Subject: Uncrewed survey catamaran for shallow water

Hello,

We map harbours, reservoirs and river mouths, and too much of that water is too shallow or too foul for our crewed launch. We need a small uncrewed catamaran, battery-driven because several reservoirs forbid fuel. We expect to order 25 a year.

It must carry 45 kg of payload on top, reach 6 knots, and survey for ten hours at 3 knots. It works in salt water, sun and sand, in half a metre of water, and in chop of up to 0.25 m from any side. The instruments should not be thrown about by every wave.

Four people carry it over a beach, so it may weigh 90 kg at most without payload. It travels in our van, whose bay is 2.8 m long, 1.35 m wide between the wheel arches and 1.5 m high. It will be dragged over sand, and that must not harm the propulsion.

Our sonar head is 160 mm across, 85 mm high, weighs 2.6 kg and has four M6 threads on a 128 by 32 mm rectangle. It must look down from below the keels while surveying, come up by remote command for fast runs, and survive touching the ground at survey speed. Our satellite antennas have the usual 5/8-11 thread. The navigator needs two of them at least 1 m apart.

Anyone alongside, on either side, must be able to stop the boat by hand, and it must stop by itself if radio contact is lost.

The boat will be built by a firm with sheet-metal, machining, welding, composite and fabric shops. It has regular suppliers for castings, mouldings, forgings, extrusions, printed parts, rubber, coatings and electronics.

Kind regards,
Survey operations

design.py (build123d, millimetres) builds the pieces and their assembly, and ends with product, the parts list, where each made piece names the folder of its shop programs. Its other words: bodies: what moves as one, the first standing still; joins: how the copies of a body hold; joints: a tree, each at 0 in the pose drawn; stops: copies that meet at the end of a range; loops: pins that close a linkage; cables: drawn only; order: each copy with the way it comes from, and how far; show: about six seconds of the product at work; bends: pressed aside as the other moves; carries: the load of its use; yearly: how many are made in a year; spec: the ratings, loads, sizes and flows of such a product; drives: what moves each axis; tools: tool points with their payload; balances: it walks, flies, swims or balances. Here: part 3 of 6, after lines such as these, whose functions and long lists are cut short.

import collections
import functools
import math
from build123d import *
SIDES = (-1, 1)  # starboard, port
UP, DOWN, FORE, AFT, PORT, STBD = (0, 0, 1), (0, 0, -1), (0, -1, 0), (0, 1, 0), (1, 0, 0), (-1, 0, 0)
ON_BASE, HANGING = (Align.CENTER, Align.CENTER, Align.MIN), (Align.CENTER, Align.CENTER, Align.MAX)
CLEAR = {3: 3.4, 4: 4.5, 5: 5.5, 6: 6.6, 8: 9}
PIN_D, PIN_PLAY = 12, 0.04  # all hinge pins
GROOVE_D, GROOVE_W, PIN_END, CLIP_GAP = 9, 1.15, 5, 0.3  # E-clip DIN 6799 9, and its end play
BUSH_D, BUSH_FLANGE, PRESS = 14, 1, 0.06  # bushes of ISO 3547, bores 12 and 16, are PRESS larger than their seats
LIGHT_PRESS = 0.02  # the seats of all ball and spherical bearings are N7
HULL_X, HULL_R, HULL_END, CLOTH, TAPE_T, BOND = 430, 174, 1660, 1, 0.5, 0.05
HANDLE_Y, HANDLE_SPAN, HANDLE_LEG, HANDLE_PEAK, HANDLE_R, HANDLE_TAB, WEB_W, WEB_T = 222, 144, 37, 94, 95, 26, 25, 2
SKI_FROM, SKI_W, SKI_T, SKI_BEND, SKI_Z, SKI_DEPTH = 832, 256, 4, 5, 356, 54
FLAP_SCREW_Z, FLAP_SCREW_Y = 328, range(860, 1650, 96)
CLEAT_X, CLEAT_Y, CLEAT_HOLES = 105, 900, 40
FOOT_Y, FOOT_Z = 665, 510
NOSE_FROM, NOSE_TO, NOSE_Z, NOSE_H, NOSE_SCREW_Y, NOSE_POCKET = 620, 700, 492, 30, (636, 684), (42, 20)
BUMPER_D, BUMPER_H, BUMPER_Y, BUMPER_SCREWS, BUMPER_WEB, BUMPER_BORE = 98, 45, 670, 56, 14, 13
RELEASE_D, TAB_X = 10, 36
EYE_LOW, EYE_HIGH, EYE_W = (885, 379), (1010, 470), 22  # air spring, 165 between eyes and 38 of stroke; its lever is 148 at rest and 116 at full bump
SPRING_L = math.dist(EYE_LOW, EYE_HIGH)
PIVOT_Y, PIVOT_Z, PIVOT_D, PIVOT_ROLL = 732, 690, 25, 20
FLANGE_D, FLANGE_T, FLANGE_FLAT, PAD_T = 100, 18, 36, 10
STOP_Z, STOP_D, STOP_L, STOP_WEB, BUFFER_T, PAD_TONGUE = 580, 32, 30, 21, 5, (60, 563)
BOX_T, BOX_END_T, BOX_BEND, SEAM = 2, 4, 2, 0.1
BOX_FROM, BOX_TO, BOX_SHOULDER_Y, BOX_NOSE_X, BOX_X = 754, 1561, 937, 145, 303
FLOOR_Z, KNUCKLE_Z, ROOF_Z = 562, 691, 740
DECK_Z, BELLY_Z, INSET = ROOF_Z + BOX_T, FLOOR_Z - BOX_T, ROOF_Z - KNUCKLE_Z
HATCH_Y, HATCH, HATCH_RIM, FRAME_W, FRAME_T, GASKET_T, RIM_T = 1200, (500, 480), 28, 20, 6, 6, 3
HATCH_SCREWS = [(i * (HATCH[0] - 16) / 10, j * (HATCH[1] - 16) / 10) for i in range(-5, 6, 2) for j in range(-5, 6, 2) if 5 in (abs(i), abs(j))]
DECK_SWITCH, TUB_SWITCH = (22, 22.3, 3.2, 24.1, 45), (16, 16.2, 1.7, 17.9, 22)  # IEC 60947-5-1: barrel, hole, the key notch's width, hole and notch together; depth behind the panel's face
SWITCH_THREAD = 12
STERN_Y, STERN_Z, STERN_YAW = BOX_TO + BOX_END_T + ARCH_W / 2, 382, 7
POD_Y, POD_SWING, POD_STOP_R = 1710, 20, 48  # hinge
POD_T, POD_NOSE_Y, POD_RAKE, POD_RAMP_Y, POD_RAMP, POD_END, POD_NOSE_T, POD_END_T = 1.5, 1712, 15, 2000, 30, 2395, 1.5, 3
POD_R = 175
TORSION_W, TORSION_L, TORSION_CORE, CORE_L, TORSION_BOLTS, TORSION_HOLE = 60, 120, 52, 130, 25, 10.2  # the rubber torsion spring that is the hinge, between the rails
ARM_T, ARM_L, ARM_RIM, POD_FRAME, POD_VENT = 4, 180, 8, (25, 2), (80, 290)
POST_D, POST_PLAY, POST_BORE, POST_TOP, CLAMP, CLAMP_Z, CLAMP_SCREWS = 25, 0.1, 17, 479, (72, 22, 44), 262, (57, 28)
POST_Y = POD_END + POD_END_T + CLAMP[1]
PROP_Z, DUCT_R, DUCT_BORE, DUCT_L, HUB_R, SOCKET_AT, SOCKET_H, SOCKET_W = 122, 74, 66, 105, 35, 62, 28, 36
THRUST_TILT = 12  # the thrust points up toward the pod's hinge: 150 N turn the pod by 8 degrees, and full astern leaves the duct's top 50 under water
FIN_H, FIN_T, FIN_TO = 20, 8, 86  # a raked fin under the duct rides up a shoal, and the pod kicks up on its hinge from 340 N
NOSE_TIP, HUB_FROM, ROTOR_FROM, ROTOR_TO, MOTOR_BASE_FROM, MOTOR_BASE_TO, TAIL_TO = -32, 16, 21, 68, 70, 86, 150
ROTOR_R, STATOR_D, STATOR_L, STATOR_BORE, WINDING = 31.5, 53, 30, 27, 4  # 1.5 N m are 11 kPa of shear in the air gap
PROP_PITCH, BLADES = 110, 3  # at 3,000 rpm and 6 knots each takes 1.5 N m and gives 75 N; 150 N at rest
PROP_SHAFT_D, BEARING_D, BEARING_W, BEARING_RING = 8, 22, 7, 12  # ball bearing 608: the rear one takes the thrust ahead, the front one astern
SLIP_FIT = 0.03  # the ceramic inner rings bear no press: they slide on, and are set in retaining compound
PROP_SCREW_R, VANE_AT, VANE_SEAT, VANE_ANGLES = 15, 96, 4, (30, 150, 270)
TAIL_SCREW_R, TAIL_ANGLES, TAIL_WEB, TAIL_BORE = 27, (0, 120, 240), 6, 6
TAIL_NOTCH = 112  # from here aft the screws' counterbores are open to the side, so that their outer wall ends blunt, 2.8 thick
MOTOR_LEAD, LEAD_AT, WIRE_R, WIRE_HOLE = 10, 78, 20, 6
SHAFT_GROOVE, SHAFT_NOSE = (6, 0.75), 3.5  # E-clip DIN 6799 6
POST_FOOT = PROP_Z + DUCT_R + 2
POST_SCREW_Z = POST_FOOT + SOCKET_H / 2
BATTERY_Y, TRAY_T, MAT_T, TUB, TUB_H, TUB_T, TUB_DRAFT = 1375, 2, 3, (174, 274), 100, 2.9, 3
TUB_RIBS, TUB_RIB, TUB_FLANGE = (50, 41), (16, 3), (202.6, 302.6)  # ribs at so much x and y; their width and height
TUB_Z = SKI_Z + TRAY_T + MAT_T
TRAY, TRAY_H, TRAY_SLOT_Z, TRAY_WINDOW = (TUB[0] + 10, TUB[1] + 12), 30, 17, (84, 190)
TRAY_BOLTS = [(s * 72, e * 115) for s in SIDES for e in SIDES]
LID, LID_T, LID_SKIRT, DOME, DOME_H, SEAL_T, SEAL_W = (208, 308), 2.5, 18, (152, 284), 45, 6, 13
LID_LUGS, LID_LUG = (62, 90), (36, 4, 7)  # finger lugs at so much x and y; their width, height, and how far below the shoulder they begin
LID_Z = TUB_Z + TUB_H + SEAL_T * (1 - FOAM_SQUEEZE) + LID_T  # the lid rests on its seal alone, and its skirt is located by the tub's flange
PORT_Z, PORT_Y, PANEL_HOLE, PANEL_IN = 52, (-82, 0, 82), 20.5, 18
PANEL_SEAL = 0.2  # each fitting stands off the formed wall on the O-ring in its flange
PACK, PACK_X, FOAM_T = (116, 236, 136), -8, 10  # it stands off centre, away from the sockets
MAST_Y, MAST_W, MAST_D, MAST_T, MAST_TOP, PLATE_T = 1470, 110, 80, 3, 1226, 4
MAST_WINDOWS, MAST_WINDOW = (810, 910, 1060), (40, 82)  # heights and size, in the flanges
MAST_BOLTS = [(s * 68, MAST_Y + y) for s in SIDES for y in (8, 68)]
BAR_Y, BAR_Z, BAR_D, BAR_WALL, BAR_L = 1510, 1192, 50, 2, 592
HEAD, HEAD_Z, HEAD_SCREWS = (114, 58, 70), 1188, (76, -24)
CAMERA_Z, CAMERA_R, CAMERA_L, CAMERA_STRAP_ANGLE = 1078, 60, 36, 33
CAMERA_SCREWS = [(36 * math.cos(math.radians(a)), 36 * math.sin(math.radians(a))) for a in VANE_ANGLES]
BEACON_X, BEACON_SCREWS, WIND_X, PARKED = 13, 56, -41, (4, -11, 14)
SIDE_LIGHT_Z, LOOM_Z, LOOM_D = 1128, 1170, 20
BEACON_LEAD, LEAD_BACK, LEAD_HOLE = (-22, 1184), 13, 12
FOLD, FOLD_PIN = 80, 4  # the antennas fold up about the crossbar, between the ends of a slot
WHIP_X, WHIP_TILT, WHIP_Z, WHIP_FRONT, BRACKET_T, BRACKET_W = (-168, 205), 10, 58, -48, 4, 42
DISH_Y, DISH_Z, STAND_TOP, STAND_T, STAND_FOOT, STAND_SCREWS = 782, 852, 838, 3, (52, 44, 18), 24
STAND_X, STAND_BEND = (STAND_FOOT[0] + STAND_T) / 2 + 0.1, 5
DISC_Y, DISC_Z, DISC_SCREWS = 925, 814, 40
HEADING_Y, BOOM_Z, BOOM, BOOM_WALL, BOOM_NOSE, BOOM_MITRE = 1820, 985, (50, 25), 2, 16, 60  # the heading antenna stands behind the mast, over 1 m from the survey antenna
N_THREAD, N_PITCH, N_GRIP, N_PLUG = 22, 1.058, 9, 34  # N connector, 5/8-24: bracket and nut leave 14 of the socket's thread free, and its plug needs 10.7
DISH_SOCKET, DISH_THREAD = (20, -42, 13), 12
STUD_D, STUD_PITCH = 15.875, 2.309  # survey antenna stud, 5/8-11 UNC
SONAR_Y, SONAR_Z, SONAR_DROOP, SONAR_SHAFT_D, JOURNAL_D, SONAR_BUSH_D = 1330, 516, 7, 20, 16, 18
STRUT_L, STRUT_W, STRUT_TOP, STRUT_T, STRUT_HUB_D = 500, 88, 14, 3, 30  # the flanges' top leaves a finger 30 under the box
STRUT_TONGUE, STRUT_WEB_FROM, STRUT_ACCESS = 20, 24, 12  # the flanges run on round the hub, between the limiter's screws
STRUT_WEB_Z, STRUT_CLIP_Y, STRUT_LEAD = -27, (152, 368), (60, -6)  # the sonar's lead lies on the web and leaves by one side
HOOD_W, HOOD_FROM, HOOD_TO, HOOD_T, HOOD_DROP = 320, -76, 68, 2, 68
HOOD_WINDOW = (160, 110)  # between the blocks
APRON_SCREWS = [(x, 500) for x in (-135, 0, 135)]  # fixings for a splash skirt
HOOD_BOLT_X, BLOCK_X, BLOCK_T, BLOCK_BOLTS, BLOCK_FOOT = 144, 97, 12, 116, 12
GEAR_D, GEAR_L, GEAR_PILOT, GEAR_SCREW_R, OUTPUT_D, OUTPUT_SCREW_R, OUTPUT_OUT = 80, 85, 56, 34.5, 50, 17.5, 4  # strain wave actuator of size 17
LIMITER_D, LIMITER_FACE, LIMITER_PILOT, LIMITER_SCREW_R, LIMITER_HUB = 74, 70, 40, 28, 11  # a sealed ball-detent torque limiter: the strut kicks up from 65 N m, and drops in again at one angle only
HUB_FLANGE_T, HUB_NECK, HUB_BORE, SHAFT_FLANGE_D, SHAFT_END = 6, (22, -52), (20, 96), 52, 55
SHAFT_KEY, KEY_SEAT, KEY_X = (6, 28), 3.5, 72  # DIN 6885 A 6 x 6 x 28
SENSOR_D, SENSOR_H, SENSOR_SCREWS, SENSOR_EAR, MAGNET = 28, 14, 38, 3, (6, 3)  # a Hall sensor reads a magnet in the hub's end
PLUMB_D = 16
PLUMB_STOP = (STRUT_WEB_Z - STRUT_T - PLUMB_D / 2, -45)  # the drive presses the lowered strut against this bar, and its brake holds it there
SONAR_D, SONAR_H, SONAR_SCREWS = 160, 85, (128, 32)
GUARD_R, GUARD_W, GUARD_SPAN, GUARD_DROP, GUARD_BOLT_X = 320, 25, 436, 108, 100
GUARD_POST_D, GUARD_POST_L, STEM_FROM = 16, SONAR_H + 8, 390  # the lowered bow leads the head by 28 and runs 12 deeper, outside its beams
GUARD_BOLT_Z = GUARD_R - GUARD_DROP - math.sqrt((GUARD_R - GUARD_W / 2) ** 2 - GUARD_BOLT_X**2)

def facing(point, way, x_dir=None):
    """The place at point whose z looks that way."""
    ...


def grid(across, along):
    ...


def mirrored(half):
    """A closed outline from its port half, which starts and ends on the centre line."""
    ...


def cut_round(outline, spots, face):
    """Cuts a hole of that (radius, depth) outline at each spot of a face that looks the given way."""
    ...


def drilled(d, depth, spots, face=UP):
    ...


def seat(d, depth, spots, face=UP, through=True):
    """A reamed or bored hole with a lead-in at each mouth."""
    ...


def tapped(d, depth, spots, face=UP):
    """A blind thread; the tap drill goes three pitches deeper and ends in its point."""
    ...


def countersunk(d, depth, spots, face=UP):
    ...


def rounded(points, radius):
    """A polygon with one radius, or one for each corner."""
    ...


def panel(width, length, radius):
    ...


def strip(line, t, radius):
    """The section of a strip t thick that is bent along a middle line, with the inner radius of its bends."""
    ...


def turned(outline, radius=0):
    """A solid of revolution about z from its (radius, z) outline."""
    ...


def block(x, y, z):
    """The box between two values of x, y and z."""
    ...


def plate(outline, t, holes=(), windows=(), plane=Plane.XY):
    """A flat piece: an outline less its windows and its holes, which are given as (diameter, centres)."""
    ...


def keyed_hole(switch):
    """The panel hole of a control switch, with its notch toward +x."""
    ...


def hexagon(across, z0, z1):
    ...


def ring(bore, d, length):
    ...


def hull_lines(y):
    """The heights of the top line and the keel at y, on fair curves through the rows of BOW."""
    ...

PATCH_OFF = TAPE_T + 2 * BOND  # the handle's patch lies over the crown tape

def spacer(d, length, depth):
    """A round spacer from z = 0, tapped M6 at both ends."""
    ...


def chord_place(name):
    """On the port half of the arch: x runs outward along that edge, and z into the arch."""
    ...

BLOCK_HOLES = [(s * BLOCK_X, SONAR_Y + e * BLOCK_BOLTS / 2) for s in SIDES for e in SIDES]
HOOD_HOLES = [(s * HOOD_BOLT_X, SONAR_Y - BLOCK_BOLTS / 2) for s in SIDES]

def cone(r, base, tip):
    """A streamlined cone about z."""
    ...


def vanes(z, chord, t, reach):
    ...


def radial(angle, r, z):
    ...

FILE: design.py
def make_duct():
    """The nozzle along z with its nose cone on three vanes. On top (+y) are the post's socket and a notch, open aft, for the motor's lead; below is the fin."""
    floor, way = POST_FOOT - PROP_Z, Vector(AFT).rotate(Axis.X, -THRUST_TILT)
    on_post = lambda height: Vector(0, 0, SOCKET_AT) + way * height
    with BuildPart() as part:
        with BuildSketch(Plane(on_post(DUCT_BORE - 8), x_dir=PORT, z_dir=way)):
            RectangleRounded(SOCKET_W, SOCKET_W, 10)
        extrude(amount=floor + SOCKET_H - DUCT_BORE + 8)
        Cylinder(DUCT_BORE + 3, 2 * DUCT_L, mode=Mode.SUBTRACT)
        add(turned([(DUCT_BORE + 4, 0), (DUCT_R, 0), (DUCT_R, 18), (DUCT_BORE + 4.5, DUCT_L), (DUCT_BORE, DUCT_L), (DUCT_BORE, 18)], [2, 1.5, 200, 3, 1, 30]))
        add(cone(HUB_R, HUB_FROM - 3, NOSE_TIP))
        add(vanes(8, 9, 4, DUCT_R - 3))
        extrude(Plane.YZ * rounded([(3 - DUCT_R, 4), (-DUCT_R - FIN_H, FIN_TO - 16), (-DUCT_R - FIN_H, FIN_TO), (-DUCT_BORE - 2, FIN_TO), (-DUCT_BORE - 2, 18)], [0, 20, 3, 0, 0]), FIN_T / 2, both=True)
        cut_round([(HUB_R - 9, 0), (HUB_R - 9, 12), (2, 36), (2, HUB_FROM - NOSE_TIP)], [(0, 0, HUB_FROM - 3)], UP)
        seat(POST_D + POST_PLAY, SOCKET_H, [on_post(floor + SOCKET_H)], way, through=False)
        drilled(CLEAR[5], SOCKET_W, [on_post(POST_SCREW_Z - PROP_Z) + Vector(SOCKET_W / 2, 0, 0)], PORT)
        with BuildSketch(Plane.XZ.offset(-HUB_R)):
            with Locations((0, DUCT_L)):
                SlotCenterToCenter(2 * (DUCT_L - LEAD_AT), MOTOR_LEAD + 1, rotation=90)
        extrude(amount=-DUCT_R, mode=Mode.SUBTRACT)
        for a in VANE_ANGLES:
            spot, out = radial(a, DUCT_R, VANE_AT)
            cut_round([(4, 0), (4, VANE_SEAT), (2, VANE_SEAT), (2, 10)], [spot], out)
    return part.part


def make_tail_cone():
    with BuildPart() as part:
        add(cone(HUB_R, MOTOR_BASE_TO + 10, TAIL_TO))
        with Locations((0, 0, MOTOR_BASE_TO)):
            Cylinder(HUB_R, 10, align=ON_BASE)
        add(vanes(VANE_AT, 16, 4, DUCT_BORE))
        for a in VANE_ANGLES:
            with Locations(facing(*radial(a, DUCT_BORE, VANE_AT))):
                Cylinder(4.5, 16, align=HANGING)
        Cylinder(DUCT_BORE - 0.15, 3 * TAIL_TO, mode=Mode.INTERSECT)
        cut_round([(21, 0), (21, 30), (2, 56), (2, TAIL_TO)], [(0, 0, MOTOR_BASE_TO)], DOWN)
        for a in VANE_ANGLES:
            spot, way = radial(a, DUCT_BORE, VANE_AT)
            drilled(2.7, 13, [spot], way)
        cut_round([(CLEAR[3] / 2, 0), (CLEAR[3] / 2, TAIL_WEB), (TAIL_BORE / 2, TAIL_WEB), (TAIL_BORE / 2, TAIL_TO)], [radial(a, TAIL_SCREW_R, MOTOR_BASE_TO)[0] for a in TAIL_ANGLES], DOWN)
        with BuildSketch(Plane.XY.offset(TAIL_NOTCH)):
            with PolarLocations(TAIL_SCREW_R, len(TAIL_ANGLES), TAIL_ANGLES[0]):
                Rectangle(HUB_R - TAIL_SCREW_R, TAIL_BORE, align=(Align.MIN, Align.CENTER))
        extrude(amount=TAIL_TO - TAIL_NOTCH, mode=Mode.SUBTRACT)
    return part.part


def make_propeller(hand):
    """Three blades of constant pitch on a hub that slips over the rotor; the two propellers turn opposite ways."""
    foils = [(HUB_R - 3, 28, 6.5), (44, 38, 4.5), (55, 42, 3.2), (DUCT_BORE, 36, 2.4)]  # radius, chord, thickness
    middle = (HUB_FROM + ROTOR_TO) / 2
    blade = Solid.make_loft([Wire.make_ellipse(chord / 2, t / 2, Plane((r, 0, middle), x_dir=(0, 2 * math.pi * r, -PROP_PITCH), z_dir=PORT)) for r, chord, t in foils])
    with BuildPart() as part:
        with Locations((0, 0, HUB_FROM)):
            Cylinder(HUB_R, ROTOR_TO - HUB_FROM, align=ON_BASE)
        with PolarLocations(0, BLADES):
            add(blade)
        Cylinder(DUCT_BORE - 1.5, 3 * ROTOR_TO, mode=Mode.INTERSECT)
        seat(2 * ROTOR_R + 0.4, ROTOR_TO - ROTOR_FROM, [(0, 0, ROTOR_TO)], through=False)
        drilled(13, ROTOR_FROM - HUB_FROM, [(0, 0, ROTOR_FROM)])
        drilled(CLEAR[3], ROTOR_FROM - HUB_FROM, [radial(a, PROP_SCREW_R, ROTOR_FROM)[0] for a in VANE_ANGLES])
        if hand > 0:
            mirror(about=Plane.YZ, mode=Mode.REPLACE)
    return part.part


TUBE_FROM = ROTOR_FROM + 9
STATOR_TO = TUBE_FROM + STATOR_L + WINDING


def make_motor_base():
    """The stator's tube with a bearing in each end, and the disc that carries it; the lead is potted into the disc's rim."""
    r = STATOR_BORE / 2 - 0.02
    with BuildPart() as part:
        add(turned([(9, TUBE_FROM), (r - 0.5, TUBE_FROM), (r, TUBE_FROM + 0.5), (r, STATOR_TO), (15.5, STATOR_TO), (15.5, MOTOR_BASE_FROM), (HUB_R, MOTOR_BASE_FROM), (HUB_R, MOTOR_BASE_TO), (9, MOTOR_BASE_TO)]))
        for z, way in ((TUBE_FROM, DOWN), (MOTOR_BASE_TO, UP)):
            seat(BEARING_D - LIGHT_PRESS, BEARING_W, [(0, 0, z)], way, through=False)
        tapped(3, 7, [radial(a, TAIL_SCREW_R, MOTOR_BASE_TO)[0] for a in TAIL_ANGLES])
        drilled(MOTOR_LEAD + 0.5, HUB_R - WIRE_R + 3, [(0, HUB_R, LEAD_AT)], AFT)
        drilled(WIRE_HOLE, LEAD_AT - MOTOR_BASE_FROM, [(0, WIRE_R, MOTOR_BASE_FROM)], DOWN)
    return part.part


def make_stator():
    """The laminations, and the ends of the windings."""
    with BuildPart() as part:
        add(Pos(0, 0, TUBE_FROM + WINDING) * ring(STATOR_BORE, STATOR_D, STATOR_L))
        with PolarLocations(STATOR_D / 2, 12, 15):
            Box(4, 2, 3 * STATOR_TO, mode=Mode.SUBTRACT)
        add(Pos(0, 0, TUBE_FROM) * ring(33, STATOR_D - 5, STATOR_L + 2 * WINDING))
    return part.part


def make_rotor():
    """Its boss bears on the front bearing's inner ring."""
    bell, r, magnets = ROTOR_FROM + 7, PROP_SHAFT_D / 2 - 0.015, STATOR_D / 2 + 0.5
    with BuildPart() as part:
        add(turned([(r, ROTOR_FROM), (ROTOR_R, ROTOR_FROM), (ROTOR_R, ROTOR_TO), (magnets, ROTOR_TO), (magnets, bell), (BEARING_RING / 2, bell), (BEARING_RING / 2, TUBE_FROM), (r, TUBE_FROM)]))
        drilled(3, 7, [radial(a, PROP_SCREW_R, bell)[0] for a in VANE_ANGLES])
    return part.part


def make_propeller_shaft():
    """Pressed into the rotor, and a slip fit behind it; an E-clip in front of the rotor takes the thrust."""
    r, journal, nose, end, (groove, width) = PROP_SHAFT_D / 2, (PROP_SHAFT_D - SLIP_FIT) / 2, ROTOR_FROM - SHAFT_NOSE, MOTOR_BASE_TO + 12, SHAFT_GROOVE
    return turned([(0, nose), (r - 0.5, nose), (r, nose + 0.5), (r, ROTOR_FROM - width), (groove / 2, ROTOR_FROM - width), (groove / 2, ROTOR_FROM), (r, ROTOR_FROM), (r, TUBE_FROM),
                   (journal, TUBE_FROM), (journal, end - 0.5), (journal - 0.5, end), (0, end)])


# ---------------------------------------------------------------- battery boxes


def drafted(size, z0, z1, draft, corner_r, edge_r):
    """A round-cornered block with that size at z0, which opens toward z1 by its draft; its edge at z0 is rounded."""
    grow = abs(z1 - z0) * math.tan(math.radians(draft))
    with BuildPart() as part:
        for z, more in ((z0, 0), (z1, grow)):
            with BuildSketch(Plane.XY.offset(z)):
                RectangleRounded(size[0] + 2 * more, size[1] + 2 * more, corner_r + more)
        loft(ruled=True)
        fillet(part.edges().group_by(Axis.Z)[0 if z0 < z1 else -1], edge_r)
    return part.part


def inset(off, draft):
    """How far a drafted corner moves in when both of its faces do."""
    return off * math.tan(math.radians(45 - draft / 2))


def crossing(size, at, width, height):
    """The place and size of four bars that cross a box, two each way, and stand out of its walls by height."""
    return [(Pos(s * at[0], 0), (width, size[1] + 2 * height)) for s in SIDES] + [(Pos(0, s * at[1]), (size[0] + 2 * height, width)) for s in SIDES]


def tub_form(off, more=0):
    """The tub's outside with its ribs, less off."""
    less = lambda size: [v - 2 * inset(off, TUB_DRAFT) for v in size]
    with BuildPart() as part:
        add(drafted(less(TUB), off, TUB_H + more, TUB_DRAFT, 16 - off, 9 - off))
        add([place * drafted(less(size), off + 10, TUB_H + more, TUB_DRAFT, 6 - off, 4 - off) for place, size in crossing(TUB, TUB_RIBS, *TUB_RIB)])
    return part.part


def port_place(y):
    """A socket's place on the tub's +x wall."""
    lean = math.radians(TUB_DRAFT)
    return (TUB[0] / 2 + PORT_Z * math.tan(lean), y, PORT_Z), (math.cos(lean), 0, -math.sin(lean))


def make_battery_tub():
    with BuildPart() as part:
        add(tub_form(0))
        extrude(Pos(0, 0, TUB_H) * panel(*TUB_FLANGE, 21.5), TUB_T, dir=DOWN)
        add(tub_form(TUB_T, 1), mode=Mode.SUBTRACT)
        with Locations(*[facing(*port_place(y)) for y in PORT_Y[::2]]):
            Cylinder(PANEL_HOLE / 2, 12, mode=Mode.SUBTRACT)
        extrude(facing(*port_place(PORT_Y[1]), AFT) * keyed_hole(TUB_SWITCH), 6, both=True, mode=Mode.SUBTRACT)
    return part.part


def lid_form(off, more=0):
    """The lid's outside, less off, about its shoulder."""
    with BuildPart() as part:
        add(drafted([v - 2 * inset(off, TUB_DRAFT) for v in LID], -off, -LID_SKIRT - more, TUB_DRAFT, 24 - off, 3.5 - off))
        for place, size in crossing(LID, LID_LUGS, *LID_LUG[:2]):
            add(place * drafted([v - 2 * inset(off, TUB_DRAFT) for v in size], -LID_LUG[2] - off, -LID_SKIRT - more, TUB_DRAFT, 5 - off, 3.5 - off))
        add(drafted([v - 16 - 2 * inset(off, 10) for v in DOME], DOME_H - off, -off - 1, 10, 14 - off, 8 - off))
    return part.part


def make_battery_lid():
    with BuildPart() as part:
        add(lid_form(0))
        add(lid_form(LID_T, 1), mode=Mode.SUBTRACT)
    return part.part


def make_battery_gasket():
    return plate(RectangleRounded(LID[0] - 7, LID[1] - 7, 20.5), SEAL_T, windows=[RectangleRounded(*[v - 7 - 2 * SEAL_W for v in LID], 14)])


def make_battery_tray():
    bend = 2 * TRAY_T
    with BuildPart() as part:
        for plane, span, length in ((Plane.XZ, TRAY[0], TRAY[1] - 40), (Plane.YZ, TRAY[1], TRAY[0] - 40)):
            x = (span + TRAY_T) / 2
            extrude(plane * strip([(-x, TRAY_H), (-x, TRAY_T / 2), (x, TRAY_T / 2), (x, TRAY_H)], TRAY_T, bend - TRAY_T), length / 2, both=True)
        add(block((-WEB_W / 2 - 1, WEB_W / 2 + 1), (-TRAY[1], TRAY[1]), (TRAY_SLOT_Z - 2, TRAY_SLOT_Z + 2)), mode=Mode.SUBTRACT)
        extrude(panel(*TRAY_WINDOW, 15), TRAY_T, mode=Mode.SUBTRACT)
        drilled(CLEAR[5], TRAY_T, [(x, y, TRAY_T) for x, y in TRAY_BOLTS])
    return part.part


def make_battery_mat():
    return plate(RectangleRounded(TUB[0] - 4, TUB[1] - 4, 22), MAT_T, [(12, TRAY_BOLTS)], [RectangleRounded(*TRAY_WINDOW, 15)])


def make_battery_strap():
    """A tie-down strap through both slots of the tray, with its cam buckle and tail on the lid."""
    y, t, slot, lid = TRAY[1] / 2, 1, TRAY_SLOT_Z + 1.5, LID_Z - SKI_Z
    half = [(DOME[1] / 2 - 9.5, lid + DOME_H + t / 2), (LID[1] / 2 + 0.8, lid - 0.6), (LID[1] / 2 + 1.7, lid - LID_SKIRT), (y + TRAY_T + 0.7, TRAY_H), (y + TRAY_T + 0.7, slot), (y - 0.7, slot), (y - 0.7, TRAY_H + 6)]
    with BuildPart() as part:
        extrude(Plane.YZ * strip([*[(-a, z) for a, z in half[::-1]], *half], t, 0.2), WEB_W / 2, both=True)
        with Locations((0, -95, lid + DOME_H + t)):
            Box(WEB_W + 7, 40, 12, align=ON_BASE)
        extrude(Plane.YZ * strip([(-105, lid + DOME_H + 8), (-120, lid + DOME_H + 34)], t, 0), WEB_W / 2, both=True)
    return part.part

def make_battery_pack():
    with BuildPart() as part:
        extrude(panel(*PACK[:2], 12), PACK[2])
        fillet(part.edges().group_by(Axis.Z)[-1], 4)
    return part.part


def make_pack_cradle():
    return plate(RectangleRounded(TUB[0] - 18, TUB[1] - 18, 10), FOAM_T, windows=[Pos(PACK_X, 0) * RectangleRounded(*PACK[:2], 12)])


def panel_part(outline, radii=0):
    """Something for a panel hole of 20: its thread points to -z, and its outline stands on the panel."""
    return turned([(0, -PANEL_IN), (10, -PANEL_IN), (10, 0), *outline], [0, 0, 0, *radii] if radii else 0)


def make_power_socket():
    return panel_part([(15, 0), (15, 4), (12, 4), (12, 10), (15.5, 10), (15.5, 24), (9, 34), (0, 34)])


def panel_switch(switch, outline, radii):
    """A one-piece control switch with its contacts and terminals in its barrel, which points to -z; a key under its bezel lies in the hole's notch."""
    barrel, hole, width, over, depth = switch
    r = barrel / 2
    with BuildPart() as part:
        add(turned([(0, -depth), (r - 1, -depth), (r - 1, -SWITCH_THREAD), (r, -SWITCH_THREAD), (r, 0), *outline], [0] * 5 + radii))
        add(block((0, over - hole / 2 - 0.2), (0.1 - width / 2, width / 2 - 0.1), (-1.8, 0)))
    return part.part


def make_stop_button(switch, head):
    bezel, neck = switch[0] / 2 + 4, 0.4 * switch[0]
    return panel_switch(switch, [(bezel, 0), (bezel, 12), (neck, 12), (neck, 22), (head / 2, 22), (head / 2, 36), (0, 36)], [0, 0, 0, 0, 2, 8, 0])


def make_main_switch():
    """With its key in."""
    with BuildPart() as part:
        add(panel_switch(DECK_SWITCH, [(15, 0), (15, 12), (0, 12)], [0, 2, 0]))
        add(block((-1.2, 1.2), (-4, 4), (6, 20)))
        extrude(Plane.YZ * Pos(0, 27) * panel(24, 20, 8), 1.2, both=True)
    return part.part


def make_blanking_plug():
    r = TUB_SWITCH[0] / 2
    return turned([(0, -SWITCH_THREAD), (r, -SWITCH_THREAD), (r, 0), (r + 4, 0), (r + 4, 4), (0, 4)], [0, 0, 0, 0, 2, 0])


def make_panel_cap():
    return panel_part([(14, 0), (14, 9), (0, 9)], [0, 2, 0])


# ---------------------------------------------------------------- mast and antennas

MAST_FOOT = DECK_Z + PLATE_T
HEAD_HOLES = [(s * HEAD_SCREWS[0] / 2, HEAD_Z + HEAD_SCREWS[1]) for s in SIDES]
BEACON_HOLES = [(BEACON_X + s * BEACON_SCREWS / 2, BAR_Y) for s in SIDES]


def make_mast():
    x = (MAST_W - MAST_T) / 2
    web = lambda spots: [(x, 0, z - MAST_FOOT) for x, z in spots]
    with BuildPart() as part:
        extrude(strip([(-x, MAST_D), (-x, MAST_T / 2), (x, MAST_T / 2), (x, MAST_D)], MAST_T, 4), MAST_TOP - MAST_FOOT, dir=UP)
        drilled(BAR_D + 0.4, MAST_W, [(MAST_W / 2, BAR_Y - MAST_Y, BAR_Z - MAST_FOOT)], PORT)
        drilled(8, MAST_W, [(MAST_W / 2, BAR_Y - MAST_Y, SIDE_LIGHT_Z - MAST_FOOT)], PORT)
        drilled(CLEAR[6], MAST_T, web([(0, BAR_Z)]), FORE)
        drilled(3, MAST_T, web(HEAD_HOLES), FORE)
        drilled(CLEAR[4], MAST_T, web([(x, CAMERA_Z + z) for x, z in CAMERA_SCREWS]), FORE)
        drilled(16, MAST_T, web([(0, CAMERA_Z)]), FORE)
        drilled(LOOM_D, MAST_T, web([(0, LOOM_Z)]), FORE)
        drilled(LEAD_HOLE, MAST_T, web([BEACON_LEAD]), FORE)
        extrude(Plane.XZ * Pos(0, 900 - MAST_FOOT) * panel(64, 44, 5), MAST_T, dir=AFT, mode=Mode.SUBTRACT)
        for z in MAST_WINDOWS:
            extrude(Plane.YZ * Pos(MAST_D / 2, z - MAST_FOOT) * panel(*MAST_WINDOW, 14), MAST_W, both=True, mode=Mode.SUBTRACT)
    return part.part


def make_mast_foot():
    window = Pos(0, MAST_D / 2) * RectangleRounded(MAST_W - 26, MAST_D - 24, 10)
    return plate(Pos(0, MAST_D / 2 - 2) * RectangleRounded(158, MAST_D + 18, 8), PLATE_T, [(CLEAR[5], [(x, y - MAST_Y) for x, y in MAST_BOLTS])], [window])


def make_mast_cap():
    own = lambda spots: [(x, y - MAST_Y) for x, y in spots]
    return plate(Pos(0, MAST_D / 2) * RectangleRounded(MAST_W, MAST_D, 7), PLATE_T, [(3, own(BEACON_HOLES)), (4, own([(WIND_X, BAR_Y)])), (LEAD_HOLE, [(BEACON_LEAD[0], LEAD_BACK)])])


FOLD_WAY = Vector(STBD).rotate(Axis.Z, WHIP_TILT + FOLD / 2)
FOLD_PLANE = Plane((0, 0, 0), x_dir=Vector(UP).cross(FOLD_WAY), z_dir=FOLD_WAY)
FOLD_SLOT = BAR_D * math.sin(math.radians(FOLD / 2) + math.asin(FOLD_PIN / BAR_D))


def make_crossbar():
    """Along z, its top toward -x."""
    with BuildPart() as part:
        Cylinder(BAR_D / 2, BAR_L)
        Hole(BAR_D / 2 - BAR_WALL)
        drilled(CLEAR[6], BAR_D, [(0, BAR_D / 2, 0)], AFT)
        with BuildSketch(FOLD_PLANE):
            with Locations(*[(0, x) for x in WHIP_X]):
                SlotOverall(FOLD_SLOT, FOLD_PIN + 0.2)
        extrude(amount=BAR_D, mode=Mode.SUBTRACT)
    return part.part


def make_tube_plug(d, wall):
    r, head = d / 2 - wall + 0.045, d / 12.5
    return turned([(0, head), (0, head / 4), (r - 2, head / 4), (r - 2, -14), (r - 0.6, -14), (r, -12), (r, 0), (d / 2, 0), (d / 2, head)], [0] * 8 + [0.7 * head])


def make_grommet(d, wall):
    r = d / 2
    return turned([(r - 2, 1.5), (r - 2, -wall - 1.5), (r + 1, -wall - 1.5), (r + 1, -wall), (r, -wall), (r, 0), (r + 2, 0), (r + 2, 1.5)])


def make_mast_head():
    """The grey junction box of the lights, open toward the mast."""
    width, depth, height = HEAD

    def body(off):
        x, y, z = width / 2 - off, off - depth, height / 2 - off
        with BuildPart() as shape:
            extrude(Pos(0, 0, -z) * rounded(mirrored([(x, off), (x, y + 14), (x - 14, y)]), [0, 2, 2, 2, 2, 0]), 2 * z, dir=UP)
            extrude(Plane.YZ * rounded([(off, -z), (off, z), (y + 6, z), (y, z - 6), (y, 16 - z), (y + 20, -z)], 0), width, both=True, mode=Mode.INTERSECT)
        return shape.part

    holes = [(x, z - HEAD_Z) for x, z in HEAD_HOLES]
    with BuildPart() as part:
        add(body(0))
        add(body(3), mode=Mode.SUBTRACT)
        add([Solid.make_cylinder(7, depth, Plane((x, 0, z), z_dir=FORE)) & body(1) for x, z in holes])
        cut_round([(4.2, 0), (4.2, depth - 8), (CLEAR[3] / 2, depth - 8), (CLEAR[3] / 2, depth)], [(x, -depth, z) for x, z in holes], FORE)
        add(block((-width, width), (-depth, -depth + 0.8), (5, 6.2)), mode=Mode.SUBTRACT)
        extrude(Pos(18, -30, -height / 2) * panel(18, 10, 3), 4, dir=DOWN)  # a drain
        drilled(4, 7, [(18, -30, -height / 2 - 4)], DOWN)
    return part.part


def make_camera():
    """Along z from its back: flange, body and fish-eye dome."""
    with BuildPart() as part:
        add(turned([(0, 0), (67, 0), (67, 14), (CAMERA_R, 14), (CAMERA_R, CAMERA_L), (CAMERA_R - 2.8, CAMERA_L), (CAMERA_R - 2.8, CAMERA_L + 4), (34, CAMERA_L + 4), (34, CAMERA_L + 38), (0, CAMERA_L + 38)], [0, 0, 4, 0, 0, 0, 0, 0, 32, 0]))
        drilled(4, 10, [(x, z, 0) for x, z in CAMERA_SCREWS], DOWN)
    return part.part


def make_lens_cap():
    with BuildPart() as part:
        Sphere(CAMERA_R)
        Sphere(CAMERA_R - 2.4, mode=Mode.SUBTRACT)
        split(bisect_by=Plane.XY)
        with Locations((0, 0, 0.8 * CAMERA_R)):
            Torus(0.6 * CAMERA_R, 0.8, mode=Mode.SUBTRACT)
    return part.part


def make_cap_strap(layer):
    r, legs = CAMERA_R + BOND + layer * (CLOTH + BOND), CAMERA_L - 15
    with BuildPart() as part:
        with BuildSketch(Plane.XZ):
            with BuildLine():
                for radius in (r, r + CLOTH):
                    CenterArc((0, 0), radius, 0, 180)
                for s in SIDES:
                    Polyline((s * r, 0), (s * r, -legs), (s * (r + CLOTH), -legs), (s * (r + CLOTH), 0))
            make_face()
        extrude(amount=10, both=True)
    return part.part


def make_beacon_base():
    with BuildPart() as part:
        add(turned([(0, 0), (32, 0), (32, 4), (24.5, 4), (24.5, 14), (0, 14)]))
        drilled(CLEAR[3], 4, [(s * BEACON_SCREWS / 2, 0, 4) for s in SIDES])
    return part.part


def make_beacon_lens():
    ribs = lambda r, *heights: [point for z in heights for point in ((r, z - 1), (r - 0.8, z), (r, z + 1))]
    outline = [(0, 14), (24, 14), *ribs(24, 24, 33, 42), (24, 52), (23, 53), *ribs(23, 61, 69), (23, 84), (0, 84)]
    return turned(outline, [0] * (len(outline) - 2) + [10, 0])


def make_wind_mount():
    """The empty ratchet mount of the optional wind sensor, whose lead is parked in a sealed socket."""
    with BuildPart() as part:
        extrude(Plane.XZ * rounded([(-20, 0), (9, 0), (9, 5), (-7, 5), (-7, 22), (-20, 22)], 1), 16, both=True)
        with Locations(PARKED):
            Cylinder(3.5, PARKED[2], align=HANGING)
        drilled(CLEAR[4], 5, [(0, 0, 5)])
    return part.part


def make_side_light():
    return turned([(0, -5), (3.9, -5), (3.9, 0), (19, 0), (19, 7), (0, 11)], [0, 0, 0, 0, 4, 0])


U_LEG = BAR_D / 2 + 3


def make_antenna_bracket():
    z, y = (BAR_D + BRACKET_T) / 2, WHIP_FRONT + BRACKET_T / 2
    with BuildPart() as part:
        extrude(Plane.YZ * strip([(U_LEG + 11, z), (y, z), (y, WHIP_Z + 21)], BRACKET_T, BRACKET_T), BRACKET_W / 2, both=True)
        drilled(CLEAR[6], BRACKET_T, [(0, e * U_LEG, z + BRACKET_T / 2) for e in SIDES])
        drilled(FOLD_PIN, BRACKET_T, [(0, 0, z + BRACKET_T / 2)])
        drilled(16.2, BRACKET_T, [(0, WHIP_FRONT, WHIP_Z)], FORE)
    return part.part


def make_u_bolt():
    top = BAR_D / 2 + 13
    with BuildPart() as part:
        with BuildLine(Plane.YZ) as path:
            Line((-U_LEG, top), (-U_LEG, 0))
            CenterArc((0, 0), U_LEG, 180, 180)
            Line((U_LEG, 0), (U_LEG, top))
        with BuildSketch(Plane((0, -U_LEG, top))):
            Circle(3)
        sweep(path=path.line)
    return part.part


def make_radio_antenna(d, length):
    """Along z from its shoulder, with an N bulkhead socket (5/8-24) behind."""
    return turned([(0, -N_THREAD), (STUD_D / 2, -N_THREAD), (STUD_D / 2, 0), (d / 2, 0), (d / 2 - 1, length), (0, length)], [0, 0, 0, 0, 6, 0])


def make_antenna_plug():
    """An N plug along z, from the end of the socket that it is screwed onto."""
    return turned([(0, 0), (STUD_D / 2, 0), (STUD_D / 2, -N_GRIP), (10, -N_GRIP), (10, 9), (7, 11), (7, 18), (4.5, 20), (4.5, N_PLUG - N_GRIP), (0, N_PLUG - N_GRIP)])


BOOM_FROM = MAST_Y + MAST_T
BOOM_L = HEADING_Y + BOOM_NOSE - BOOM_FROM


def make_antenna_boom():
    """A box tube along y from the mast's web, about its middle; its end is cut back underneath, which lets the stud bolt and its socket in."""
    (width, height), setback = BOOM, BOOM[1] * math.tan(math.radians(BOOM_MITRE))
    with BuildPart() as part:
        extrude(Plane.YZ * rounded([(0, -height / 2), (BOOM_L - setback, -height / 2), (BOOM_L, height / 2), (0, height / 2)], 0), width / 2, both=True)
        Box(width - 2 * BOOM_WALL, 2 * BOOM_L, height - 2 * BOOM_WALL, mode=Mode.SUBTRACT)
        drilled(16.5, BOOM_WALL, [(0, BOOM_L - BOOM_NOSE, height / 2)])
    return part.part


def make_stand_foot():
    width, length, height = STAND_FOOT
    with BuildPart() as part:
        Box(width, length, height, align=ON_BASE)
        drilled(CLEAR[5], height, [(0, e * STAND_SCREWS / 2, height) for e in SIDES])
        for s in SIDES:
            tapped(5, 11, [(s * width / 2, e * STAND_SCREWS / 2, height / 2) for e in SIDES], (s, 0, 0))
    return part.part


def make_antenna_stand():
    x, top = STAND_X, STAND_TOP - DECK_Z
    with BuildPart() as part:
        extrude(Plane.XZ * strip([(-x, 0.5), (-x, top - STAND_T / 2), (x, top - STAND_T / 2), (x, 0.5)], STAND_T, STAND_BEND), STAND_FOOT[1] / 2, both=True)
        drilled(16.5, STAND_T, [(0, 0, top)])
        drilled(CLEAR[5], 4 * x, [(2 * x, e * STAND_SCREWS / 2, STAND_FOOT[2] / 2) for e in SIDES], PORT)
    return part.part


def make_stud_bolt():
    with BuildPart() as part:
        add(hexagon(23.8, 0, 10))
        Cylinder(STUD_D / 2, 38.1, align=HANGING)
    return part.part


def make_survey_antenna():
    with BuildPart() as part:
        add(turned([(0, 0), (17, 0), (19, 14), (46, 30), (99, 46), (102, 47), (102, 59), (100.5, 59), (100.5, 73), (60, 82), (0, 84)], [0, 0, 6, 60, 0, 0, 0, 0, 7, 150, 0]))
        x, y, z = DISH_SOCKET
        add([block((x, x + 12), (y - 10, y + 10), (z - 10, z + 24)), Solid.make_cylinder(STUD_D / 2, DISH_THREAD, Plane(DISH_SOCKET, z_dir=STBD))])
        drilled(STUD_D, 26, [(0, 0, 0)], DOWN)
    return part.part


def make_disc_antenna():
    with BuildPart() as part:
        add(turned([(0, 0), (50, 0), (66, 17), (66, 21), (64, 21), (64, 26), (30, 32), (16, 42), (0, 42)], [0, 4, 0, 0, 0, 3, 15, 8, 0]))
        drilled(STUD_D, 26, [(0, 0, 0)], DOWN)
    return part.part


def make_antenna_post():
    top, r = DISC_Z - DECK_Z, STUD_D / 2
    with BuildPart() as part:
        add(turned([(0, 0), (27, 0), (27, PLATE_T), (12, PLATE_T), (12, top), (6.2, top), (6.2, top + 4), (r, top + 4), (r, top + 16.4), (6.3, top + 18), (0, top + 18)]))
        drilled(CLEAR[5], PLATE_T, [(s * DISC_SCREWS / 2, 0, PLATE_T) for s in SIDES])
    return part.part


# ---------------------------------------------------------------- sonar mount, about its hinge; the strut runs along +y

HOOD_TOP = BELLY_Z - SONAR_Z
GEAR_X = BLOCK_X + BLOCK_T / 2
OUTPUT_X, JOURNAL_X, HUB_END = GEAR_X - OUTPUT_OUT, BLOCK_T / 2 + BUSH_FLANGE + 0.5 - BLOCK_X, 1 - GEAR_X
LIMITER_FROM, LIMITER_TO, GUARD_Y = STRUT_W / 2 + HUB_FLANGE_T, GEAR_X - BLOCK_T, STRUT_L + PLATE_T + GUARD_POST_L
LIMITER_HOLES, SENSOR_HOLES = [tuple(radial(a, LIMITER_SCREW_R, 0)[0])[:2] for a in range(0, 360, 90)], [(0, e * SENSOR_SCREWS / 2) for e in SIDES]
GEAR_HOLES, OUTPUT_HOLES = ([tuple(radial(a, r, 0)[0])[:2] for a in range(0, 360, 60)] for r in (GEAR_SCREW_R, OUTPUT_SCREW_R))
SONAR_HOLES = grid(*SONAR_SCREWS)
GUARD_HOLES = [(s * GUARD_BOLT_X, GUARD_BOLT_Z) for s in SIDES]


def make_sonar_hood():
    z, y = HOOD_TOP - HOOD_T / 2, HOOD_FROM + HOOD_T / 2
    with BuildPart() as part:
        extrude(Plane.YZ * strip([(HOOD_TO, z), (y, z), (y, HOOD_TOP - HOOD_DROP)], HOOD_T, 3), HOOD_W / 2, both=True)
        drilled(CLEAR[5], HOOD_T, [(x, y - SONAR_Y, HOOD_TOP) for x, y in BLOCK_HOLES + HOOD_HOLES])
        drilled(CLEAR[5], HOOD_T, [(x, HOOD_FROM, z - SONAR_Z) for x, z in APRON_SCREWS], FORE)
        extrude(Pos(0, 0, HOOD_TOP) * panel(*HOOD_WINDOW, 12), HOOD_T, dir=DOWN, mode=Mode.SUBTRACT)
    return part.part


def sonar_cheek(reach):
    """Hangs under the hood, so far round the hinge; its nose carries the plumb stop."""
    top, (y, z) = HOOD_TOP - HOOD_T, PLUMB_STOP
    under, end = top - BLOCK_FOOT, BLOCK_BOLTS / 2 + 8
    outline = [(-end, top), (-end, under), (y - 4, under), (y - 11, z - 11), (reach / 2 + y, z - 11), (reach, -0.7 * reach), (reach, under), (end, under), (end, top)]
    with BuildPart() as part:
        extrude(Plane.YZ * rounded(outline, [0, 1, 4.5, 10, 15, 15, 4.5, 1, 0]), BLOCK_T / 2, both=True)
        drilled(CLEAR[6], BLOCK_T, [(BLOCK_T / 2, y, z)], PORT)
        drilled(CLEAR[5], BLOCK_FOOT, [(0, e * BLOCK_BOLTS / 2, top) for e in SIDES])
    return part.part


def make_sonar_block():
    with BuildPart() as part:
        add(sonar_cheek(20))
        seat(SONAR_BUSH_D, BLOCK_T, [(BLOCK_T / 2, 0, 0)], PORT)
        drilled(4, BLOCK_T, [(-BLOCK_T / 2, y, z) for y, z in SENSOR_HOLES], STBD)
    return part.part


def make_drive_block():
    with BuildPart() as part:
        add(sonar_cheek(GEAR_D / 2 + 4))
        seat(GEAR_PILOT, BLOCK_T, [(BLOCK_T / 2, 0, 0)], PORT)
        countersunk(5, BLOCK_T, [(-BLOCK_T / 2, y, z) for y, z in GEAR_HOLES], STBD)
    return part.part


def make_plumb_stop():
    return spacer(PLUMB_D, 2 * BLOCK_X - BLOCK_T, 12)


def make_sonar_strut():
    x, r, web = (STRUT_W - STRUT_T) / 2, STRUT_TONGUE, STRUT_WEB_Z - STRUT_T / 2
    with BuildPart() as part:
        extrude(Plane.XZ.offset(r) * strip([(-x, r), (-x, web), (x, web), (x, r)], STRUT_T, 4), STRUT_L + r, dir=AFT)
        with BuildSketch(Plane.YZ):
            add(rounded([(0, r), (0, -r), (STRUT_WEB_FROM, -r), (STRUT_WEB_FROM, 2 * web), (STRUT_L, 2 * web), (STRUT_L, STRUT_TOP), (3 * r, STRUT_TOP), (2 * r, r)], [0, 0, 2, 0, 0, 0, 30, 30]))
            Circle(r)
        extrude(amount=STRUT_W, both=True, mode=Mode.INTERSECT)
        drilled(STRUT_HUB_D + 0.2, STRUT_W, [(STRUT_W / 2, 0, 0)], PORT)
        drilled(STRUT_ACCESS, STRUT_W, [(STRUT_W / 2, LIMITER_SCREW_R, 0)], PORT)
        drilled(LOOM_D, STRUT_T, [(-STRUT_W / 2, *STRUT_LEAD)], STBD)  # the sonar's plug passes
        with BuildSketch(Plane.XY.offset(STRUT_WEB_Z - STRUT_T)):
            with Locations((0, STRUT_L / 2 + 10)), GridLocations(36, 108, 2, 4):
                SlotOverall(84, 16, rotation=90)
        extrude(amount=STRUT_T, mode=Mode.SUBTRACT)
    return part.part


def make_strut_hub():
    """Along the hinge. Its flange is screwed to the torque limiter; its other end runs in the bush, and carries the sensor's magnet."""
    r, journal, (neck, step), (bore, depth) = STRUT_HUB_D / 2, (JOURNAL_D - PIN_PLAY) / 2, HUB_NECK, HUB_BORE
    back, pilot, end, pocket = STRUT_W / 2, (LIMITER_PILOT - PIN_PLAY) / 2, LIMITER_FROM + 2.5, (MAGNET[0] + 0.1) / 2
    outline = [(0, HUB_END), (journal - 0.8, HUB_END), (journal, HUB_END + 0.8), (journal, JOURNAL_X), (neck / 2, JOURNAL_X), (neck / 2, step - 8), (r, step), (r, back),
               (LIMITER_FACE / 2, back), (LIMITER_FACE / 2, LIMITER_FROM), (pilot, LIMITER_FROM), (pilot, end - 0.5), (pilot - 0.5, end), (0, end)]
    with BuildPart() as part:
        add(turned(outline))
        cut_round([(bore / 2, 0), (bore / 2, depth), (0, depth + 0.3 * bore)], [(0, 0, end)], UP)
        cut_round([(pocket, 0), (pocket, MAGNET[1]), (0, MAGNET[1] + 0.6 * pocket)], [(0, 0, HUB_END)], DOWN)
        drilled(CLEAR[6], HUB_FLANGE_T, [(x, y, LIMITER_FROM) for x, y in LIMITER_HOLES])
    return part.part


def make_shaft_key():
    """Along the hinge, in its seat on the shaft's +x side."""
    width, length = SHAFT_KEY
    return plate(Pos(0, KEY_X) * SlotOverall(length, width, rotation=90), width, plane=Plane.YZ.offset(SONAR_SHAFT_D / 2 - KEY_SEAT))


def make_sonar_shaft():
    """Along the hinge. Its flange is screwed to the actuator, and its stub is keyed into the torque limiter."""
    r, flange, pilot = SONAR_SHAFT_D / 2 - 0.01, SHAFT_FLANGE_D / 2, JOURNAL_D / 2 - 0.02
    outline = [(0, SHAFT_END), (r - 0.8, SHAFT_END), (r, SHAFT_END + 0.8), (r, LIMITER_TO), (flange, LIMITER_TO), (flange, OUTPUT_X), (pilot, OUTPUT_X), (pilot, OUTPUT_X + 2), (pilot - 0.5, OUTPUT_X + 2.5), (0, OUTPUT_X + 2.5)]
    key = make_shaft_key()
    with BuildPart() as part:
        add(turned(outline))
        add(key, mode=Mode.SUBTRACT)
        countersunk(5, OUTPUT_X - LIMITER_TO, [(x, y, LIMITER_TO) for x, y in OUTPUT_HOLES], DOWN)
    return part.part


SET_SCREW_AT, SET_SCREW_L = LIMITER_TO - LIMITER_HUB / 2, 10


def make_torque_limiter():
    """Along the hinge: the output flange on its own bearing, the sealed case of balls and springs, and the keyed hub."""
    r, face, hub, start, step = LIMITER_D / 2, LIMITER_FACE / 2, SONAR_SHAFT_D / 2 + SET_SCREW_L, LIMITER_FROM, LIMITER_TO - LIMITER_HUB
    with BuildPart() as part:
        add(turned([(0, start), (face, start), (face, start + 12), (r, start + 12), (r, step), (hub, step), (hub, LIMITER_TO), (0, LIMITER_TO)], [0, 0, 0, 1, 3, 0, 0, 0]))
        seat(SONAR_SHAFT_D, LIMITER_TO - start, [(0, 0, LIMITER_TO)], through=False)
        seat(LIMITER_PILOT, 3, [(0, 0, start)], DOWN, through=False)
        add(block((0, SONAR_SHAFT_D / 2 + 2.8), (-SHAFT_KEY[0] / 2, SHAFT_KEY[0] / 2), (start, LIMITER_TO)), mode=Mode.SUBTRACT)
        drilled(6, 12, [(x, y, start) for x, y in LIMITER_HOLES], DOWN)
        drilled(5, hub, [(0, -hub, SET_SCREW_AT)], FORE)
    return part.part


def make_set_screw(d, length):
    """ISO 4026."""
    with BuildPart() as part:
        add(turned([(0, -length), (0.38 * d, -length), (d / 2, 0.12 * d - length), (d / 2, 0), (0, 0)]))
        add(hexagon(d / 2, -0.47 * d, 0), mode=Mode.SUBTRACT)
    return part.part


def make_angle_sensor():
    """Along z from its mounting face; its lead leaves toward +x."""
    ears = plate(SlotCenterToCenter(SENSOR_SCREWS, 11, rotation=90), SENSOR_EAR, [(CLEAR[4], SENSOR_HOLES)])
    with BuildPart() as part:
        add(ears)
        Cylinder(SENSOR_D / 2, SENSOR_H, align=ON_BASE)
        add(Solid.make_cylinder(4, SENSOR_D / 2 + 8, Plane((0, 0, SENSOR_H / 2), z_dir=PORT)))
    return part.part


def make_gear_case():
    """The actuator's case along z from its mounting face, with its pilot; its lead leaves toward +x."""
    r, pilot, bore = GEAR_D / 2, GEAR_PILOT / 2 - 0.03, OUTPUT_D / 2 + 0.05
    with BuildPart() as part:
        add(turned([(bore, -3), (pilot - 0.5, -3), (pilot, -2.5), (pilot, 0), (r, 0), (r, GEAR_L - 12), (r - 1, GEAR_L - 12), (r - 1, GEAR_L), (0, GEAR_L), (0, 12), (bore, 12)], [0] * 7 + [4, 0, 0, 0]))
        add(Solid.make_cylinder(7, r + 14, Plane((0, 0, GEAR_L - 25), z_dir=PORT)))
        drilled(5, 10, [(x, y, 0) for x, y in GEAR_HOLES], DOWN)
    return part.part


def make_gear_output():
    with BuildPart() as part:
        with Locations((0, 0, -OUTPUT_OUT)):
            Cylinder(OUTPUT_D / 2, OUTPUT_OUT + 11.95, align=ON_BASE)
        seat(JOURNAL_D, 3, [(0, 0, -OUTPUT_OUT)], DOWN, through=False)
        drilled(5, 13, [(x, y, -OUTPUT_OUT) for x, y in OUTPUT_HOLES], DOWN)
    return part.part


def make_sonar_flange():
    """Its two arms carry the guard's posts."""
    with BuildSketch() as outline:
        Circle(SONAR_D / 2 - 3)
        for x, z in GUARD_HOLES:
            SlotCenterPoint((x / 2, z / 2), (x, z), GUARD_W)
    return plate(outline.sketch, PLATE_T, [(CLEAR[6], SONAR_HOLES + GUARD_HOLES), (30, [(0, 0)])], [Pos(0, 44) * SlotOverall(92, 36)], Plane.XZ)


def make_guard_stem():
    """Runs down in front of the lowered head, from the strut's web to the middle of the bow"""
    web, back, front = STRUT_WEB_Z - STRUT_T, -SONAR_D / 2 - 4, 2 - GUARD_DROP
    outline = [(STEM_FROM, web), (STEM_FROM, web - 4), (STRUT_L - 10, front), (GUARD_Y, front), (GUARD_Y, back), (STRUT_L, back), (STRUT_L, web)]
    window = [(STEM_FROM + 42, web - 14), (STRUT_L - 16, back + 2), (STRUT_L - 16, web - 14)]
    return plate(rounded(outline, [0, 2, 40, 0, 0, 0, 0]), PLATE_T, windows=[rounded(window, 5)], plane=Plane.YZ)


def make_guard_post():
    return spacer(GUARD_POST_D, GUARD_POST_L, 15)


def make_sonar_guard():
    """The bow that runs ahead of the lowered head, and below its face."""
    r = GUARD_R - GUARD_W / 2
    half = math.degrees(math.asin((GUARD_SPAN - GUARD_W) / 2 / r))
    return plate(SlotArc(CenterArc((0, GUARD_R - GUARD_DROP), r, 270 - half, 2 * half), GUARD_W), PLATE_T, [(CLEAR[6], GUARD_HOLES)], plane=Plane.XZ)


def make_sonar_head():
    with BuildPart() as part:
        add(turned([(0, -22), (10, -22), (10, 0), (SONAR_D / 2, 0), (SONAR_D / 2, SONAR_H), (0, SONAR_H)], [0, 0, 0, 3, 14, 0]))
        drilled(6, 16, [(x, y, 0) for x, y in SONAR_HOLES], DOWN)
    return part.part


# ---------------------------------------------------------------- where the copies stand


def both(*places):
    """Those places on the starboard hull, then on the port hull; a place may depend on the side."""
    return [Pos(s * HULL_X, 0, 0) * (place(s) if callable(place) else place) for s in SIDES for place in places]


def on_z(spots, z, way=UP):
    return [facing((x, y, z), way) for x, y in spots]


def on_y(spots, y, way):
    return [facing((x, y, z), way) for x, z in spots]


def pair(x, spots):
    """Places at -x and +x for each (y, z), looking outward."""
    return [facing((s * x, y, z), (s, 0, 0), DOWN) for s in SIDES for y, z in spots]


def across(y, z):
    return facing((0, y, z), PORT, AFT)


def legs(*places):
    """Those places in the port stern leg, about the middle of the stern rods; the starboard leg, which comes first, is the same turned round."""
    return [Pos(0, STERN_Y, STERN_Z) * Rot(0, 0, 90 - 90 * s) * place for s in SIDES for place in places]


def chords_at(name):
    return [Pos(0, FOOT_Y, 0) * Rot(0, 0, 90 - 90 * s) * chord_place(name) for s in SIDES]


def within(frame, places):
    return [frame * place for place in places]


def copies(part, places):
    return [place * part for place in places]


def tub_place(side):
    """Its +x looks inboard."""
    return Pos(0, BATTERY_Y, TUB_Z) * Rot(0, 0, 90 + 90 * side)


def socket_place(side, k, depth=0):
    """On the inboard wall of a battery box: k is 0 for the foremost hole."""
    return tub_place(side) * facing(*port_place(-side * PORT_Y[k]), AFT) * (Pos(0, 0, -depth) * Rot(180, 0, 0) if depth else Pos(0, 0, PANEL_SEAL))


def rub_strip_place(side):
    way = Vector(-side, 0, 0).rotate(Axis.Y, 31 * side)
    return facing(Vector(0, POD_NOSE_Y + 140, POD_R) + way * POD_R, way, AFT)


def ring_of(r, z, way, angles=VANE_ANGLES):
    return [facing(radial(a, r, z)[0], way) for a in angles]


HANDLE_ENDS = [hull_lines(HANDLE_Y + e * (HANDLE_SPAN + HANDLE_TAB) / 2)[0] for e in SIDES]
HANDLE_AT = Pos(0, HANDLE_Y, sum(HANDLE_ENDS) / 2 + PATCH_OFF + CLOTH + BOND) * Rot(math.degrees(math.atan2(HANDLE_ENDS[1] - HANDLE_ENDS[0], HANDLE_SPAN + HANDLE_TAB)), 0, 0)
SPRING_WAY = (0, (EYE_HIGH[0] - EYE_LOW[0]) / SPRING_L, (EYE_HIGH[1] - EYE_LOW[1]) / SPRING_L)
SPRING_AT = facing((0, *EYE_LOW), SPRING_WAY, STBD)
TAB_AT = Pos(TAB_X, NOSE_FROM, FOOT_Z) * Rot(90, 0, 0) * Rot(0, 0, -40)
RELEASE_AT = facing((0, NOSE_FROM, FOOT_Z), FORE, PORT)
BOX_AT, PIVOT_AT = Pos(0, BOX_FROM, FLOOR_Z), facing((0, PIVOT_Y, PIVOT_Z), FORE, PORT)
NOSE_FACE = BOX_FROM - BOX_END_T
POD_AT, THRUSTER_AT = Pos(0, POD_NOSE_Y, POD_R), Pos(0, POST_Y, PROP_Z) * Rot(-THRUST_TILT, 0, 0) * facing((0, -SOCKET_AT, 0), AFT, STBD)
STOP_PIN_AT, CORE_BOLTS = (POD_Y + POD_STOP_R, STERN_Z), [(POD_Y + e * TORSION_BOLTS / 2, STERN_Z) for e in SIDES]
HINGE_CAP_AT = Pos(0, POD_Y, STERN_Z + TORSION_W / 2 + ARM_RIM)
STOP_AT = facing((0, NOSE_FACE - PAD_T, STOP_Z), FORE)
FLAP_SCREWS = [(y, FLAP_SCREW_Z) for y in FLAP_SCREW_Y]
SONAR_AT = Pos(0, SONAR_Y, SONAR_Z)
STRUT_AT = SONAR_AT * Rot(-SONAR_DROOP, 0, 0)
CAMERA_AT = facing((0, MAST_Y, CAMERA_Z), FORE, PORT)
WHIPS_AT = [Pos(x, BAR_Y, BAR_Z) * Rot(WHIP_TILT, 0, 0) for x in WHIP_X]
CAP_Z, UNDER_SKI, CLIP = MAST_TOP + PLATE_T, SKI_Z - SKI_T, CLIP_GAP + 0.025
CLEAT_BOLTS = [lambda s, e=e: facing((s * CLEAT_X, CLEAT_Y + e * CLEAT_HOLES / 2, UNDER_SKI), DOWN) for e in SIDES]
BUMPER_HOLES = [(s * BUMPER_SCREWS / 2, BUMPER_Y) for s in SIDES]
BATTERY_BOLTS = [(x, BATTERY_Y + y) for x, y in TRAY_BOLTS]
LID_SCREWS = [(x, HATCH_Y + y) for x, y in HATCH_SCREWS]
JUNCTION_Z = HEAD_Z + 22
